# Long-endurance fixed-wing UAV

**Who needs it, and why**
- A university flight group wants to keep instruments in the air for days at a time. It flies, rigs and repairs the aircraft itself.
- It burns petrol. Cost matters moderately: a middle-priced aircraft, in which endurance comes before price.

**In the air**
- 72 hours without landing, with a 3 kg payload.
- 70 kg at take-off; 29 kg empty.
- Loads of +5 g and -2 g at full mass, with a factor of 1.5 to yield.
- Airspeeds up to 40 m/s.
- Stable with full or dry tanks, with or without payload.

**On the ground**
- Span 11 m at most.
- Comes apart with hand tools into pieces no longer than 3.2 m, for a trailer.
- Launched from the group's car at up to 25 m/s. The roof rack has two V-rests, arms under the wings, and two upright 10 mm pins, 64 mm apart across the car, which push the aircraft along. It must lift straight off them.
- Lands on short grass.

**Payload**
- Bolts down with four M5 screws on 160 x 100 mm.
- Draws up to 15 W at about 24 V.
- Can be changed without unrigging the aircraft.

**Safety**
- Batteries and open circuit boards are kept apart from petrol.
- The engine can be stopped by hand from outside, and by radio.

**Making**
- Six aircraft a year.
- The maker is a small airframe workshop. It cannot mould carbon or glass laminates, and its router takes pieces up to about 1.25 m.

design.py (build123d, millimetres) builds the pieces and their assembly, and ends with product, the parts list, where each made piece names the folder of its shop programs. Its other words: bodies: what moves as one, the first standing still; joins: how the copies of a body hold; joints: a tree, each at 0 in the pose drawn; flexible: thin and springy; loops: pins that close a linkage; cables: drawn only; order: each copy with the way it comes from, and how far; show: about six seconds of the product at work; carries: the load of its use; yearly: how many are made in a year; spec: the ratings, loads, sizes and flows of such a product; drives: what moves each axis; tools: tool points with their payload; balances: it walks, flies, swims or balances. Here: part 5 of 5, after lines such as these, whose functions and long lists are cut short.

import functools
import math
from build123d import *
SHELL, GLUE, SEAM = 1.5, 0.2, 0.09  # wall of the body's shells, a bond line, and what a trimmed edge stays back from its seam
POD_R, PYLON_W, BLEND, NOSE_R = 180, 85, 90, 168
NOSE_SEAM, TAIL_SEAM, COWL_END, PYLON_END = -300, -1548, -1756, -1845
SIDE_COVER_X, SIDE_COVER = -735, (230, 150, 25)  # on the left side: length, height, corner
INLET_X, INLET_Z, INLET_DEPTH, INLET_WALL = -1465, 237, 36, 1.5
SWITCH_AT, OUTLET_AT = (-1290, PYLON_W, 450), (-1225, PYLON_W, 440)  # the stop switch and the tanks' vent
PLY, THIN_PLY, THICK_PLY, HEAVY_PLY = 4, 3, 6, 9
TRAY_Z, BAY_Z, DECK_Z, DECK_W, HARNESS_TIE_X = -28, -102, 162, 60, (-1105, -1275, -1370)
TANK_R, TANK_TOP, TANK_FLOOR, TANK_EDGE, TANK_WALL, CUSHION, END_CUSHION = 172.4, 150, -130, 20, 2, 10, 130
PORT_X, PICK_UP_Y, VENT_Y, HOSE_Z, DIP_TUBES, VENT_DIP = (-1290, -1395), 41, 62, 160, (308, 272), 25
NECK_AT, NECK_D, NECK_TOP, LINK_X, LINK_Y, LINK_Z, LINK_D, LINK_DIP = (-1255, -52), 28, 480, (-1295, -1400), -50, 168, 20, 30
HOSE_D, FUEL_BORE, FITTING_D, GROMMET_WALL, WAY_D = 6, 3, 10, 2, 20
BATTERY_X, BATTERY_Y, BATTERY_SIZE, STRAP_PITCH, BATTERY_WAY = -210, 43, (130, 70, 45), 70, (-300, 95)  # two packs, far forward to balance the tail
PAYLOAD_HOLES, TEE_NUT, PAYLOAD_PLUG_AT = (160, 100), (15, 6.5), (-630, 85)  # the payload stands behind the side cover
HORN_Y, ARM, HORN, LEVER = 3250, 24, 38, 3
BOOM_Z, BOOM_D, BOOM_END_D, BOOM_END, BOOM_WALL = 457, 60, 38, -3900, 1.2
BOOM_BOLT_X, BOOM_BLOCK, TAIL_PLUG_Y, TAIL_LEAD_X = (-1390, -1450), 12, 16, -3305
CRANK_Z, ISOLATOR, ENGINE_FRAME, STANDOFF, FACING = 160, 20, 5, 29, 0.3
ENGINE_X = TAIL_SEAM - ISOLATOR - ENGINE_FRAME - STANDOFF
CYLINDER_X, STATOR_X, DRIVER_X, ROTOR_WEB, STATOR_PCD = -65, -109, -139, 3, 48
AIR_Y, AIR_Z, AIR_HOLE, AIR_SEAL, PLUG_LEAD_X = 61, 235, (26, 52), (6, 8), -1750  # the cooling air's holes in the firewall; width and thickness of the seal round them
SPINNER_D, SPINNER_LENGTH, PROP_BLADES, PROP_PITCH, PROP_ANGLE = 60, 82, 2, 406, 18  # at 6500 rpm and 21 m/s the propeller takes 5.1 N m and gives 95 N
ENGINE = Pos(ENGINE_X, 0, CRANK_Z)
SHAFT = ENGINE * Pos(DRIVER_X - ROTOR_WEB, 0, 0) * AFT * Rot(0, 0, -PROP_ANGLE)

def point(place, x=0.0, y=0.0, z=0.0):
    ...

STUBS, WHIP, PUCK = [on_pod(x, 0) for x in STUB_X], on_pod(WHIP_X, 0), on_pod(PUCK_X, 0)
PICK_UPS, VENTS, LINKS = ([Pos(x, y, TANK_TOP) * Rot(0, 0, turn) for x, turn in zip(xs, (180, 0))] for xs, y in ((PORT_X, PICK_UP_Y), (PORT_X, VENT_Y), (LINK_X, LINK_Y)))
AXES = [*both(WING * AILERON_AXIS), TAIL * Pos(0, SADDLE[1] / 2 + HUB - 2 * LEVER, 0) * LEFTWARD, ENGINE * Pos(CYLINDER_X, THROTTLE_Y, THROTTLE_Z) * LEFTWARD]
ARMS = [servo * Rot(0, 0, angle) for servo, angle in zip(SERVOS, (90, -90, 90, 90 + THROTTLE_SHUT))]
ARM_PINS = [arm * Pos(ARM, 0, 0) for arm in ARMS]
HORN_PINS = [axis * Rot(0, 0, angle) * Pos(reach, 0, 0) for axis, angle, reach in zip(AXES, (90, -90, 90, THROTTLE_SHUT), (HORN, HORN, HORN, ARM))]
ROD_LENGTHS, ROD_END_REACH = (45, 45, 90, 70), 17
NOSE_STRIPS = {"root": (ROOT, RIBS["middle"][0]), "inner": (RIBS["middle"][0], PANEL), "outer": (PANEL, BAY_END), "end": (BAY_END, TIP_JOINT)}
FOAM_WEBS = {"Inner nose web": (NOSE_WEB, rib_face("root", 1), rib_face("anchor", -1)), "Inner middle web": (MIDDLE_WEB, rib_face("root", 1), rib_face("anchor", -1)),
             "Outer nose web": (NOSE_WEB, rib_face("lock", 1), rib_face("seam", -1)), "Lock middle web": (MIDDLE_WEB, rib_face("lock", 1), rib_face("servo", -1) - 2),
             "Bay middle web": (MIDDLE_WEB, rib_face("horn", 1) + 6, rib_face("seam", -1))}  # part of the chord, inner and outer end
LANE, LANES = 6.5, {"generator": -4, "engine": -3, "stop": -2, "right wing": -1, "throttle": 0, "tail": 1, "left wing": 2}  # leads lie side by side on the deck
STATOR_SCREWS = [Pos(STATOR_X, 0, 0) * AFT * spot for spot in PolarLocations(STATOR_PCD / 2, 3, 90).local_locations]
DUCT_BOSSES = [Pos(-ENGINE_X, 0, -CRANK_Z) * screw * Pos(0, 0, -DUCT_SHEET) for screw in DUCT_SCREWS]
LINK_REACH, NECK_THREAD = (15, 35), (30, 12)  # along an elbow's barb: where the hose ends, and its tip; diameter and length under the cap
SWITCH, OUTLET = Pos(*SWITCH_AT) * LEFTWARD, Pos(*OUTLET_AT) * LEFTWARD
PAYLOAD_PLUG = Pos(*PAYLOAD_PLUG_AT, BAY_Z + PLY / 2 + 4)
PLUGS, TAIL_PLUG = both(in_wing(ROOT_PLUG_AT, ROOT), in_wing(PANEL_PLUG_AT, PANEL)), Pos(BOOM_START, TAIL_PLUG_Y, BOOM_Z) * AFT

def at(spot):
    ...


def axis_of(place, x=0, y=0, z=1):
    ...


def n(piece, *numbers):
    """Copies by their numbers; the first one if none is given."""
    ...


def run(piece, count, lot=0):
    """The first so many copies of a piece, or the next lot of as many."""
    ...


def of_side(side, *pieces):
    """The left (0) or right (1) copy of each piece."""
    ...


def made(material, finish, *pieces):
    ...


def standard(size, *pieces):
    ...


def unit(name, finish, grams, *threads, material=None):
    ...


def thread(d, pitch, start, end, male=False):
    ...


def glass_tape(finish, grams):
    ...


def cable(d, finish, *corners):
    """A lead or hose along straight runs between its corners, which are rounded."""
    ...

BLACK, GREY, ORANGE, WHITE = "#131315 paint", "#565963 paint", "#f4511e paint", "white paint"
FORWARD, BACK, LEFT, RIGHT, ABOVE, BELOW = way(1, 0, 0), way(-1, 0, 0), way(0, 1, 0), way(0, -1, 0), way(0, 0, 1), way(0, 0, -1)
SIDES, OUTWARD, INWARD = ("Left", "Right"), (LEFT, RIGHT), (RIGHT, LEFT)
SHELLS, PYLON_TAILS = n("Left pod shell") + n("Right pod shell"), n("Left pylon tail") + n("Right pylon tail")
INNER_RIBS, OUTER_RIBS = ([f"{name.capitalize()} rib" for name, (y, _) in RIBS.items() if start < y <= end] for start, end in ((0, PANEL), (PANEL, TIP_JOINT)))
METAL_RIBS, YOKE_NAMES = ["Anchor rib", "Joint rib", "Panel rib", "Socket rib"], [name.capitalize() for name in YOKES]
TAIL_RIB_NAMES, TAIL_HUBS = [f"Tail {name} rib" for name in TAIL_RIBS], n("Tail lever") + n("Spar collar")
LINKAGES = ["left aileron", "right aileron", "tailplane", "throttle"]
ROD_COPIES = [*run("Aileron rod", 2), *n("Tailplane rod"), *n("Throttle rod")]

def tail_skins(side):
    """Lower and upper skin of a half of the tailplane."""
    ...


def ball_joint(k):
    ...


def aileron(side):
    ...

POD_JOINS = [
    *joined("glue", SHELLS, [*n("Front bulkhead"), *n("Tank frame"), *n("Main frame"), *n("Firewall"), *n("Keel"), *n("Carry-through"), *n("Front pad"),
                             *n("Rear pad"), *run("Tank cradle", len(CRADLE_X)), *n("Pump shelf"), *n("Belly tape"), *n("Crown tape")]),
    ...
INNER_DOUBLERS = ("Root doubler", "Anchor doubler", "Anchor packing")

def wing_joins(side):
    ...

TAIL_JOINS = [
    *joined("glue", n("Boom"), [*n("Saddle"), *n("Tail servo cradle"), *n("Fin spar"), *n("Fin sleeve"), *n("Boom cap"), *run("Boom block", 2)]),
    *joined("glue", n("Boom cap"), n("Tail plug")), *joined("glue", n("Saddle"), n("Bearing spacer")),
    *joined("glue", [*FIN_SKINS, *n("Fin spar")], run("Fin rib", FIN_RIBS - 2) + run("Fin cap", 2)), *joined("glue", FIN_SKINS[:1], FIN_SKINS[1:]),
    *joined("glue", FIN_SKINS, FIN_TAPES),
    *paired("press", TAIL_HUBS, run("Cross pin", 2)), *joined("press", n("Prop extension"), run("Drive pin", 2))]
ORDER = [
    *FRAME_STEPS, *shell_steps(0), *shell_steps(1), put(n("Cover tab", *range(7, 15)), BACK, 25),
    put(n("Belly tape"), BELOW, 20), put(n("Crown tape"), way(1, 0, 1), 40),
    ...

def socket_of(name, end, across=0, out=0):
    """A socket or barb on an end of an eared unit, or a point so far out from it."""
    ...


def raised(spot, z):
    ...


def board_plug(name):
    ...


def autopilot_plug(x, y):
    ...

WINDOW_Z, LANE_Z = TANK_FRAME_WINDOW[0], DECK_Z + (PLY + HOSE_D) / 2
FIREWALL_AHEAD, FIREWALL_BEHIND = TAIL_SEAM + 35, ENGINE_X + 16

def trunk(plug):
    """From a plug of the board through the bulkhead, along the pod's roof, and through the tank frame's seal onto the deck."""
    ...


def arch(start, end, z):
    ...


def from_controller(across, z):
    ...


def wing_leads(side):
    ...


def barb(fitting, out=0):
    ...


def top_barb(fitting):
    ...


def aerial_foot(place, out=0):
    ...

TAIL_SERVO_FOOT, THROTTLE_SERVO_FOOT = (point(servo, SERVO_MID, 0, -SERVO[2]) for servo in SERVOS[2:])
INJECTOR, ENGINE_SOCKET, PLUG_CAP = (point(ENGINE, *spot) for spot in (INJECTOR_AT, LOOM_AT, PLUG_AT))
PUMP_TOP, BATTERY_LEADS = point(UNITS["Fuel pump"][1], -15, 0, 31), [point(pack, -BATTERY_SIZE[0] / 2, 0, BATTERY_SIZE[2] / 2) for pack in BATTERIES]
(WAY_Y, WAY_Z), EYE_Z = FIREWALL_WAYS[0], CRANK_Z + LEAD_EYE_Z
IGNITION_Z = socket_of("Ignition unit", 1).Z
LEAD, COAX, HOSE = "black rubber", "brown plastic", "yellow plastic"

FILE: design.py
# Supply rails:
#   26 to 54 V: the 150 W generator from 3200 rpm to the engine controller's limit of 6700, through the board's three-phase rectifier and a 7 A fuse
#   24.5 V bus: from that through a 5 A regulator and blocking diodes on the board; two 6S packs float on it through a 10 A fuse, and give the peaks;
#       the payload's socket has 18 W of it through a 2 A fuse, with the autopilot's data lines
#   24 V switched, 3 A: through the board's MOSFET, which the stop switch and the receiver's cut-off relay hold on in series;
#       feeds the engine controller, and from it ignition unit, injector and fuel pump; speed, head temperature and fuel level come back to it
#   7.4 V A, 5 A: step-down on the board; left aileron servo and tailplane servo, 2.2 A each at stall
#   7.4 V B, 5 A: step-down on the board; right aileron servo and throttle servo
#   5 V, 3 A: step-down on the board; autopilot, and from it telemetry radio, receiver, satellite receiver and air-data sensor
# The autopilot's four servo signals and its bus to the engine controller cross the board into the same leads.
# Fuel: the neck fills the front tank, which runs over through the link into the rear one; the vents' floats keep 3 litres of air for it to swell into.
# The two pick-ups are teed, so both tanks fall at one level and the fuel's centre stays 1210 behind the nose; then come header tank, filter, pump and injector.
# The rear tank's floor is the higher: as it runs dry its float valve shuts, so the pump draws no air and empties the front tank.
# Hoses are wired onto their barbs, and a lead with several cores or a pitot line with two tubes is drawn as one
CABLES = [
    cable(5, LEAD, *trunk("generator"), (-1440, -4 * LANE, LANE_Z), (FIREWALL_AHEAD, -WAY_Y, WAY_Z - 3), (FIREWALL_BEHIND, -WAY_Y, WAY_Z - 3), (FIREWALL_BEHIND, 0, EYE_Z - 14),
          (-1620, 0, EYE_Z - 14), (-1645, 0, EYE_Z), (-1690, 0, EYE_Z), point(ENGINE, STATOR_X, 0, -32.5)),
    cable(4, LEAD, *trunk("engine"), *from_controller(-3 * LANE, LANE_Z)[::-1]),
    cable(3, LEAD, *trunk("stop"), (-1300, -2 * LANE, LANE_Z), (-1300, -2 * LANE, 420), (SWITCH_AT[0], 40, SWITCH_AT[2]), point(SWITCH, 0, 0, -SHELL - 14)),
    cable(3, LEAD, *trunk("throttle"), (-1440, 0, LANE_Z), (FIREWALL_AHEAD, WAY_Y, WAY_Z - 4), (FIREWALL_BEHIND + 4, WAY_Y, WAY_Z - 4),
          (FIREWALL_BEHIND + 4, WAY_Y, THROTTLE_SERVO_FOOT.Z), THROTTLE_SERVO_FOOT),
    cable(3, LEAD, *trunk("tail"), (-1308, LANE, LANE_Z), (-1308, LANE, 410), (-1270, -10, 430), (-1290, TAIL_PLUG_Y, BOOM_Z), point(TAIL_PLUG, 0, 0, -20)),
    cable(3, LEAD, point(TAIL_PLUG, 0, 0, 20), (PYLON_END, TAIL_PLUG_Y, BOOM_Z), (TAIL_LEAD_X + 60, 0, BOOM_Z), (TAIL_LEAD_X, 0, BOOM_Z), (TAIL_LEAD_X, 0, TAIL_SERVO_FOOT.Z - 8),
          (TAIL_LEAD_X - 10, -32, TAIL_SERVO_FOOT.Z - 8), (TAIL_SERVO_FOOT.X, -32, TAIL_SERVO_FOOT.Z), TAIL_SERVO_FOOT),
    *wing_leads(0), *wing_leads(1),
    *(cable(4, "red rubber", lead, (BATTERY_WAY[0], lead.Y, lead.Z), raised(way_up, lead.Z), raised(way_up, z), raised(plug, z), plug)
      for lead, side, z in zip(BATTERY_LEADS, (1, -1), (22, 30))
      for way_up, plug in [(Vector(BATTERY_WAY[0], side * BATTERY_WAY[1]), board_plug("battery") + Vector(2.5 * side, 0, 0))]),
    cable(4, LEAD, board_plug("payload"), raised(board_plug("payload"), 45), (-330, 20, 45), (-450, 20, 45), (-540, PAYLOAD_PLUG_AT[1], -70), (-560, PAYLOAD_PLUG_AT[1], -142),
          (*PAYLOAD_PLUG_AT, -142), point(PAYLOAD_PLUG, 0, 0, -20)),
    cable(5, LEAD, *arch(board_plug("autopilot"), autopilot_plug(-38, 0), 35)),
    cable(3, LEAD, *arch(board_plug("cut-off"), socket_of("Receiver", -1, -14, 11), 20)[:3], socket_of("Receiver", -1, -14, 11), socket_of("Receiver", -1, -14)),
    *(cable(3, LEAD, socket_of(name, -1, across), *arch(socket_of(name, -1, across, 11), autopilot_plug(36, y), 20))
      for name, across, y in (("Telemetry radio", -15, 12), ("Receiver", 14, -12))),
    *(cable(3, LEAD, socket_of(name, -1), socket_of(name, -1, 0, 15), (-300, y * 4, 70), *arch(autopilot_plug(-28, y), autopilot_plug(-28, y), 70)[2:])
      for name, y in (("Satellite receiver", 14), ("Air-data sensor", -14))),
    cable(3, COAX, socket_of("Telemetry radio", 1), socket_of("Telemetry radio", 1, 0, 14), raised(socket_of("Telemetry radio", 1, 0, 14), 30), (-310, 30, 130), (-365, 30, 130),
          aerial_foot(WHIP, 28), aerial_foot(WHIP)),
    *(cable(3, COAX, socket_of("Receiver", 1, across), socket_of("Receiver", 1, across, 14), raised(socket_of("Receiver", 1, across, 14), 30), *roof, aerial_foot(stub, 24), aerial_foot(stub))
      for stub, across, roof in zip(STUBS, (8, -8), ([(-295, -10, 138)], [(-310, -34, 124), (-700, -34, 124)]))),
    cable(3, COAX, socket_of("Satellite receiver", 1), socket_of("Satellite receiver", 1, 0, 14), (-315, 115, 95), (-315, 34, 121), (-450, 34, 121), aerial_foot(PUCK, 32), aerial_foot(PUCK, 7)),
    cable(4, "clear", (-42, 0, 0), (-70, 0, 0), (-200, -95, 60), socket_of("Air-data sensor", 1, 0, 22) + Vector(40, 0, 0), socket_of("Air-data sensor", 1, 0, 22), socket_of("Air-data sensor", 1)),
    cable(4, LEAD, *from_controller(0, 270), (-1440, 0, 270), (-1500, 0, IGNITION_Z), socket_of("Ignition unit", 1)),
    cable(5, LEAD, *from_controller(-28, 200), (-1440, -28, 200), (FIREWALL_AHEAD, -WAY_Y, ENGINE_SOCKET.Z + 1), ENGINE_SOCKET + Vector(0, 0, 1)),
    cable(3, LEAD, *from_controller(3 * LANE, 315), (-1297, 25, 315), (-1297, 25, 380), raised(PUMP_TOP, 380), PUMP_TOP),
    cable(2, LEAD, *from_controller(30, 200), (PORT_X[0], 22, 200), (PORT_X[0], 22, HOSE_Z + 14), (PORT_X[0], PICK_UP_Y - 4, HOSE_Z + 3)),
    cable(6, "red rubber", socket_of("Ignition unit", -1), (-1690, 0, IGNITION_Z), (-1720, 0, 340), (PLUG_LEAD_X, 0, 340), (PLUG_LEAD_X, 0, PLUG_CAP.Z), PLUG_CAP),
    *(cable(HOSE_D, HOSE, barb(front), barb(rear)) for front, rear in (VENTS, PICK_UPS)),
    cable(HOSE_D, HOSE, top_barb(VENTS[0]), raised(top_barb(VENTS[0]), 390), (-1260, 20, OUTLET_AT[2]), point(OUTLET, 0, 0, -65), point(OUTLET, 0, 0, -19)),
    cable(HOSE_D, HOSE, top_barb(PICK_UPS[0]), raised(top_barb(PICK_UPS[0]), 230), (PORT_X[0], 0, 290), socket_of("Header tank", -1, 0, 75), socket_of("Header tank", -1)),
    cable(HOSE_D, HOSE, socket_of("Header tank", 1), socket_of("Header tank", 1, 0, 30), socket_of("Fuel filter", 1, 0, 28), socket_of("Fuel filter", 1)),
    cable(HOSE_D, HOSE, socket_of("Fuel filter", -1), socket_of("Fuel filter", -1, 0, 3), socket_of("Fuel pump", 1, 0, 3), socket_of("Fuel pump", 1)),
    cable(HOSE_D, HOSE, socket_of("Fuel pump", -1), socket_of("Fuel pump", -1, 0, 55), (-1310, 4 * LANE, LANE_Z), (-1440, 4 * LANE, LANE_Z), (FIREWALL_AHEAD, WAY_Y, WAY_Z + 2),
          (FIREWALL_BEHIND - 2, WAY_Y, WAY_Z + 2), Vector(FIREWALL_BEHIND - 2, INJECTOR.Y, INJECTOR.Z), INJECTOR)]

PETROL_ENGINE, SERVO_UNIT = "four-stroke petrol aero motor with injection, 3.7 kW", "servo 15 mm 7.4 V 2.4 N m, steel gears"
GENERATOR, ROD_END, FLAP_HINGE, CONNECTOR = "three-phase generator 150 W, 8 V per 1000 rpm rectified", "M3 ball rod end", "pinned nylon hinge 16 x 26", "3-pole panel connector 5 A"
SERVO_DRIVES = [(HORN / ARM, 0), (HORN / ARM, 1), (HORN / ARM, 2), (1, 3)]

product = {
    "name": "Long-endurance fixed-wing UAV",
    "yearly": 6,
    "balances": True,  # it flies; on the ground it lies on its pads and on either wing tip
    "pieces": {
        **made("PC", BLACK, "Left pod shell", "Right pod shell", "Left pylon tail", "Right pylon tail", "Left tail cover", "Right tail cover", "Nose cover", "Side cover"),
        **made("plywood", GREY, *(f"{side} {panel} {face} skin" for side in SIDES for panel in ("inner", "outer", "aileron") for face in ("upper", "lower"))),
        **made("foam", "white foam", *FOAM_WEBS),
        **made("PC", ORANGE, "Top cover", "Tailplane skin A", "Tailplane skin B"),
        **made("PETG", ORANGE, "Left tip", "Right tip"),
        **made("plywood", "plywood", "Front bulkhead", "Tank frame", "Main frame", "Firewall", "Pylon floor", "Longeron", "Avionics tray", "Tray gusset", "Bay floor",
               "Battery shelf", "Pump shelf", "Belly keel", "Launch block", "Keel", "Tank deck", "Tip spigot",
               "Inner main web", "Outer main web", "Inner rear web", "Outer rear web", *INNER_DOUBLERS, "Panel doubler",
               *(rib for rib in INNER_RIBS + OUTER_RIBS if rib not in (*METAL_RIBS, "Seam rib")), "Wing hinge block", "Aileron hinge block",
               "Boom stop", "Boom cap", "Boom block", "Socket cap", *TAIL_RIB_NAMES[1:3], "Fin rib"),
        **made("plywood", BLACK, "Rear frame"),
        **made("plywood", GREY, "Seam rib", "Aileron spar", "Inner aileron rib", "Outer aileron rib"),
        **made("plywood", ORANGE, "Tail root rib", "Tail tip rib", "Fin cap", "Left fin skin", "Right fin skin"),
        **made("aluminium 7075-T6", "aluminium", "Inner spar cap", "Outer spar cap", "Wing joiner", "Panel joiner", "Cable tie bar", "Wing lug", "Aileron horn", "Tailplane spar",
               "Prop extension", "Fin spar", *METAL_RIBS),
        **made("aluminium 6061-T6", "aluminium", "Engine frame", "Engine standoff", "Spinner plate", "Prop washer", "Bearing spacer", "Bolt saddle", "Nut saddle"),
        **made("aluminium 6061-T6", "black anodised aluminium", "Saddle", "Tail lever", "Spar collar", "Launch bush"),
        **made("aluminium 5052-H32", "aluminium", "Cover tab", "Top cover tab", "Seam tab", "Hatch frame", "Cooling duct"),
        **made("stainless steel 304", "stainless steel", "Firewall facing", "Floor facing"), **made("silicone", "red rubber", "Duct seal"),
        **made("aluminium 5052-H32", GREY, "Servo hatch", *(f"{side} {name} nose strip" for side in SIDES for name in NOSE_STRIPS)),
        **made("stainless steel 303", "stainless steel", "Incidence pin"), **made("alloy steel 42CrMo4", "zinc steel", "Clevis pin"),
        **made("phenolic laminate", "black plastic", "Carry-through", "Boom socket", "Root socket", "Joint socket", "Panel socket"),
        **made("PA12", "black plastic", "Air inlet", "Pitot boss", "Servo cradle", "Tail servo cradle"),
        **made("PA12", "white plastic", "Spinner"), **made("PA12", ORANGE, "Fin sleeve"),
        **made("HDPE", "white plastic", "Front tank", "Rear tank"),
        **made("foam", "white foam", "Front pad", "Rear pad"),
        **made("foam", "grey foam", "Tank cradle", "Side cradle", "Tank cushion", "End cushion", "Autopilot damper"),
        **made("FR4", "green", "Power board"),
        **made("aluminium 7075-T6", "aluminium", *YOKE_NAMES),
        **standard("ISO7380 M3x8", "Cover screw"), **standard("NYLON M3", "Cover washer"),
        **standard("ISO7380 M3x6", "Hatch screw", "Spinner screw", "Duct screw"), **standard("ISO7380 M3x12", "Ball screw", "Ear screw"), **standard("ISO4035 M3", "Ball nut"),
        **standard("ISO7380 M3x20", "Board screw"), **standard("ISO7380 M4x12", "Lock screw"), **standard("ISO7380 M5x12", "Isolator screw"),
        **standard("ISO7380 M5x16", "Tie bar screw", "Firewall screw", "Root lock screw"), **standard("ISO7380 M5x30", "Lug screw"), **standard("ISO4762 M3x25", "Stator screw"),
        **standard("ISO4762 M4x45", "Engine screw"), **standard("ISO10511 M4", "Engine nut"), **standard("ISO4762 M6x80", "Boom bolt"), **standard("ISO4762 M8x50", "Prop bolt"),
        **standard("ISO4026 M4x10", "Set screw"), **standard("TAPPING 2.9x9.5", "Cradle screw", "Servo screw"),
        **standard("TAPPING 2.9x13", "Throttle cradle screw"), **standard("ISO10511 M3", "Board nut", "Ear nut"), **standard("ISO7040 M5", "Lug nut"),
        **standard("ISO4032 M3", "Rod nut"), **standard("ISO4035 M6x0.75", "Panel nut"), **standard("ISO4035 M12x1", "Aerial nut"),
        **standard("ISO4032 M5", "Tie bar nut"), **standard("ISO7089 M5", "Tie bar washer", "Firewall washer"), **standard("DIN6799 6", "Clevis clip"),
        **standard("ISO2338 3x20", "Cross pin"), **standard("ISO2338 4x20", "Drive pin"), **standard("BEARING 6801", "Outer bearing ring", "Inner bearing ring"),
        **standard("ROD M3x45", "Aileron rod"), **standard("ROD M3x90", "Tailplane rod"), **standard("ROD M3x70", "Throttle rod"),
        "Boom": unit("tapered carbon tube 60 to 38 x 1.2", "#17171a plastic", 750, material="carbon"),
        "Propeller": unit("wide-blade pusher propeller 18 x 16 inch", WHITE, 120, material="beech"),
        "Engine": unit(PETROL_ENGINE, "aluminium", 2430, *(thread(3, 0.5, screw.position, point(screw, 0, 0, -12)) for screw in STATOR_SCREWS),
                       *(thread(3, 0.5, boss.position, point(boss, 0, 0, -8)) for boss in DUCT_BOSSES)),
        "Exhaust wrap": unit("basalt exhaust wrap 800 C, wired on", "#b8a98a fabric", 25, material="fabric"),
        "Cover liner": {**unit("aluminised heat mat 1.5 mm, self-adhesive", "aluminium", 8, material="felt"), "flexible": True},
        "Crankshaft": unit(PETROL_ENGINE, "steel", 160, thread(8, 1.25, (DRIVER_X, 0, 0), (-164, 0, 0), True)),
        "Throttle shaft": unit(PETROL_ENGINE, "steel", 10, thread(3, 0.5, (ARM, 0, LEVER), (ARM, 0, 2 * LEVER))),
        "Generator stator": unit(GENERATOR, "copper", 260), "Generator rotor": unit(GENERATOR, "black paint", 190),
        "Isolator": unit("rubber isolator 20 x 20, M5 both ends", "black rubber", 18, thread(5, 0.8, (0, 0, 0), (0, 0, 8)), thread(5, 0.8, (0, 0, ISOLATOR), (0, 0, ISOLATOR - 8))),
        "Servo case": unit(SERVO_UNIT, "black plastic", 42), "Servo output": unit(SERVO_UNIT, "aluminium", 5, thread(3, 0.5, (ARM, 0, LEVER), (ARM, 0, 2 * LEVER))),
        "Rod end": unit(ROD_END, "black plastic", 1, thread(3, 0.5, (ROD_END_REACH, 0, 0), (6.5, 0, 0))), "Rod ball": unit(ROD_END, "brass", 1),
        "Fixed hinge leaf": unit(FLAP_HINGE, "grey plastic", 0.3), "Moving hinge leaf": unit(FLAP_HINGE, "grey plastic", 0.3),
        "Turnbuckle": unit("swage turnbuckle M8 with 8 mm fork and lock nuts, for 4 mm wire rope", "stainless steel", 130),
        "Cable fork": unit("swage fork 8 mm, for 4 mm wire rope", "stainless steel", 45),
        "Bracing cable": unit("wire rope 1 x 19, 4 mm, breaks at 12.6 kN", "stainless steel", 170, material="stainless steel 316"),
        **{f"Wing {half}": unit(f"{half} of a {CONNECTOR}", "black plastic", 4) for half in ("plug", "socket")},
        "Tail plug": unit("M8 panel plug, 3-pole 4 A", "black plastic", 4, thread(8, 1, (0, 0, 0), (0, 0, -7), True)),
        "Tail socket": unit("M8 cable socket with locking ring, 3-pole 4 A", "black plastic", 5, thread(8, 1, (0, 0, -0.5), (0, 0, -8.5))),
        "Payload socket": unit("socket of a 4-pole panel connector 5 A", "black plastic", 4),
        "Payload nut": unit("tee nut M5 x 4", "zinc steel", 2, thread(5, 0.8, (0, 0, -1), (0, 0, PLY))),
        "Harness seal": unit("seven-hole cable seal for a 76 x 16 slot", "black rubber", 8, material="rubber NBR"),
        "Floor grommet": unit("grommet for a 20 mm hole in a 3 mm wall", "red rubber", 2, material="silicone"),
        "Firewall grommet": unit("grommet for a 20 mm hole in a 9 mm wall", "black rubber", 3, material="rubber FKM"),
        "Rib grommet": unit("grommet for a 12 mm hole in a 4 mm wall", "black rubber", 1, material="rubber EPDM"),
        "Boom grommet": unit("grommet for a 12 mm hole in a thin wall", "black rubber", 1, material="rubber EPDM"),
        **{name: unit(f"tank grommet for a {d + 2 * GROMMET_WALL} mm hole and a {d} mm shank", "black rubber", grams, material="rubber NBR")
           for name, d, grams in (("Tank grommet", FITTING_D, 1), ("Link grommet", LINK_D, 2), ("Neck grommet", NECK_D, 3))},
        "Belly tape": glass_tape(BLACK, 18), "Crown tape": glass_tape(BLACK, 14),
        "Tailplane tape": glass_tape(ORANGE, 7), "Lower fin tape": glass_tape(ORANGE, 5), "Upper fin tape": glass_tape(ORANGE, 12),
        "Harness tie": {**unit("cable tie 4.8 x 200", "black plastic", 1, material="PA6"), "flexible": True},
        "Board spacer": unit("nylon spacer 6 x 3.2 x 8", "white plastic", 0.2),
        "Autopilot": unit("autopilot with inertial unit, compass, barometer and recorder, 5 V 3 W", "black plastic", 75),
        "Telemetry radio": unit("telemetry radio 900 MHz, 5 V 4 W", "aluminium", 45), "Receiver": unit("pilot's receiver 2.4 GHz with cut-off relay, 5 V 0.5 W", "black plastic", 18),
        "Satellite receiver": unit("satellite receiver, 5 V 0.7 W", "black plastic", 35), "Air-data sensor": unit("air-data sensor, 5 V 0.1 W", "black plastic", 10),
        "Engine controller": unit("engine controller with speed limiter, 24 V 8 W", "aluminium", 160), "Ignition unit": unit("ignition unit 24 V 8 W", "aluminium", 120),
        "Header tank": unit("header tank 0.2 l", "white plastic", 55), "Fuel filter": unit("fuel filter 300 mesh", "aluminium", 18),
        "Fuel pump": unit("fuel pump 24 V 10 W with 3 bar regulator", "aluminium", 110),
        "Battery": unit("lithium-ion pack 6S 22.2 V 7 Ah with protection, charge limiter and thermistor", "blue plastic", 720),
        "Battery strap": {**unit("hook-and-loop strap 20 mm", "black fabric", 6, material="fabric"), "flexible": True},
        "Front pick-up": unit("barbed tank tee with dip tube, foot valve and level sender", "black plastic", 20, material="acetal (POM)"),
        "Rear pick-up": unit("barbed tank elbow with dip tube and float foot valve that shuts when dry", "black plastic", 13, material="acetal (POM)"),
        "Front vent": unit("barbed tank tee with fill-limit and roll-over float, 30 mbar relief", "black plastic", 6, material="acetal (POM)"),
        "Rear vent": unit("barbed tank elbow with fill-limit and roll-over float, 30 mbar relief", "black plastic", 6, material="acetal (POM)"),
        "Vent outlet": unit("barbed vent outlet M6 with flame screen", "black anodised aluminium", 2, thread(6, 0.75, (0, 0, 0), (0, 0, -7), True)),
        "Link elbow": unit("barbed tank elbow 20 mm", "black plastic", 14, material="acetal (POM)"),

        "Link hose": unit("fuel hose 19 x 26", "black rubber", 20, material="rubber NBR"), "Link clip": unit("ear clip 26 mm", "stainless steel", 4),
        "Filler neck": unit("fuel filler neck 25 mm bore, M30x2", "black plastic", 52, thread(30, 2, (0, 0, NECK_TOP - TANK_TOP), (0, 0, NECK_TOP - TANK_TOP - NECK_THREAD[1]), True), material="PA6"),
        "Filler cap": unit("fuel cap M30x2 with NBR seal", "red plastic", 10, thread(30, 2, (0, 0, 0), (0, 0, 2 - NECK_THREAD[1])), material="PA6"),
        "Satellite aerial": unit("satellite puck aerial M12x1", "black plastic", 30, thread(12, 1, (0, 0, 0), (0, 0, -12), True)),
        "Stub aerial": unit("stub aerial", "black plastic", 20, thread(6, 0.75, (0, 0, 0), (0, 0, -9), True)),
        "Whip aerial": unit("whip aerial 900 MHz", "black plastic", 22, thread(6, 0.75, (0, 0, 0), (0, 0, -9), True)),
        "Pitot tube": unit("pitot-static tube 8 mm", "aluminium", 14),
        "Stop switch": unit("toggle switch 28 V 3 A", "chrome", 6, thread(6, 0.75, (0, 0, -SHELL), (0, 0, 6), True))},
    "bodies": {
        "airframe": SHELLS,
        **{LINKAGES[side]: [*aileron(side), *run("Moving hinge leaf", 4, side), *ball_joint(2 * side + 2)] for side in (0, 1)},
        "tailplane": [*n("Tailplane spar"), *TAIL_HUBS, *ball_joint(6),
                      *(copy for side in (0, 1) for copy in tail_skins(side) + of_side(side, *TAIL_RIB_NAMES, "Tailplane tape", "Cross pin", "Inner bearing ring"))],
        "throttle": [*n("Throttle shaft"), *ball_joint(8)],
        **{f"{name} arm": [*n("Servo output", k + 1), *ball_joint(2 * k + 1)] for k, name in enumerate(LINKAGES)},
        **{f"{name} rod": [ROD_COPIES[k], *run("Rod end", 2, k), *run("Rod nut", 2, k)] for k, name in enumerate(LINKAGES)},
        "propeller": [*n("Crankshaft"), *n("Generator rotor"), *n("Prop extension"), *n("Set screw"), *run("Drive pin", 2), *n("Spinner plate"), *n("Propeller"),
                      *n("Prop washer"), *n("Prop bolt"), *n("Spinner"), *run("Spinner screw", PROP_BLADES)]},
    "joins": [*POD_JOINS, *wing_joins(0), *wing_joins(1), *TAIL_JOINS],
    "joints": [
        *({"name": name, "type": "hinge", "on": "airframe", "moves": name, "at": at(place.position), "axis": axis_of(place, z=sense), "range": span}
          for name, place, sense, span in zip(LINKAGES, AXES, (1, -1, 1, 1), ([-15, 20], [-15, 20], [-12, 12], [0, 75]))),
        *({"name": f"{name} arm", "type": "hinge", "on": "airframe", "moves": f"{name} arm", "at": at(place.position), "axis": axis_of(place)} for name, place in zip(LINKAGES, ARMS)),
        *({"name": f"{name} rod", "type": "hinge", "on": f"{name} arm", "moves": f"{name} rod", "at": at(place.position), "axis": axis_of(place)} for name, place in zip(LINKAGES, ARM_PINS)),
        {"name": "propeller", "type": "hinge", "on": "airframe", "moves": "propeller", "at": at(SHAFT.position), "axis": BACK}],
    "loops": [{"between": [f"{name} rod", name], "type": "ball", "at": at(place.position), "axis": axis_of(place)} for name, place in zip(LINKAGES, HORN_PINS)],
    "drives": [
        *({"joint": name, "by": n("Servo case", k + 1) + n("Servo output", k + 1), "rated": round(0.9 * ratio, 1), "peak": round(2.4 * ratio, 1), "speed": round(400 / ratio)}
          for name, (ratio, k) in zip(LINKAGES, SERVO_DRIVES)),
        {"joint": "propeller", "by": n("Engine") + n("Crankshaft"), "rated": 4.5, "peak": 5.4, "speed": 6500 * 6}],
    "tools": [{"on": "Bay floor-1", "at": at((SIDE_COVER_X, 0, BAY_Z + 50)), "payload_kg": 3}],
    "cables": CABLES,
    "order": ORDER,
    "carries": [{"on": n("Front tank"), "newtons": 270}, {"on": n("Rear tank"), "newtons": 100}, {"on": n("Bay floor"), "newtons": 30}],  # full tanks and payload, at 1 g
    "spec": {"grams": 29000,
             "flows": [*({"of": "petrol", "bar": 0, "in": at(point(fitting, 0, 0, 2 - dip)), "out": at(barb(fitting, -1.5)), "bore": 2} for fitting, dip in zip(PICK_UPS, DIP_TUBES)),
                       {"of": "petrol", "bar": 0, "in": at((*NECK_AT, NECK_TOP - 20)), "out": at(point(LINKS[1], 0, 0, 5 - LINK_DIP)), "bore": 12},
                       {"of": "air", "bar": 0, "in": at((INLET_X - 10, PYLON_W - INLET_DEPTH / 2, INLET_Z)), "out": at((ENGINE_X, 0, AIR_Z)), "bore": 20},
                       {"of": "air", "bar": 0, "in": at((ENGINE_X, 0, AIR_Z)), "out": at((COWL_END + 5, 0, 0)), "bore": 3}]},  # between the fins
    "show": [
        {"move": {"left aileron": 20, "right aileron": -15}, "seconds": 0.8}, {"move": {"left aileron": -15, "right aileron": 20}, "seconds": 0.8},
        {"move": {"left aileron": 0, "right aileron": 0, "tailplane": -12}, "seconds": 0.8}, {"move": {"tailplane": 12, "propeller": 360}, "seconds": 1},
        {"move": {"tailplane": 0, "throttle": 75, "propeller": 1440}, "seconds": 1.2, "steady": True},
        {"move": {"tailplane": 5, "propeller": 3600}, "seconds": 1.5, "steady": True}]}
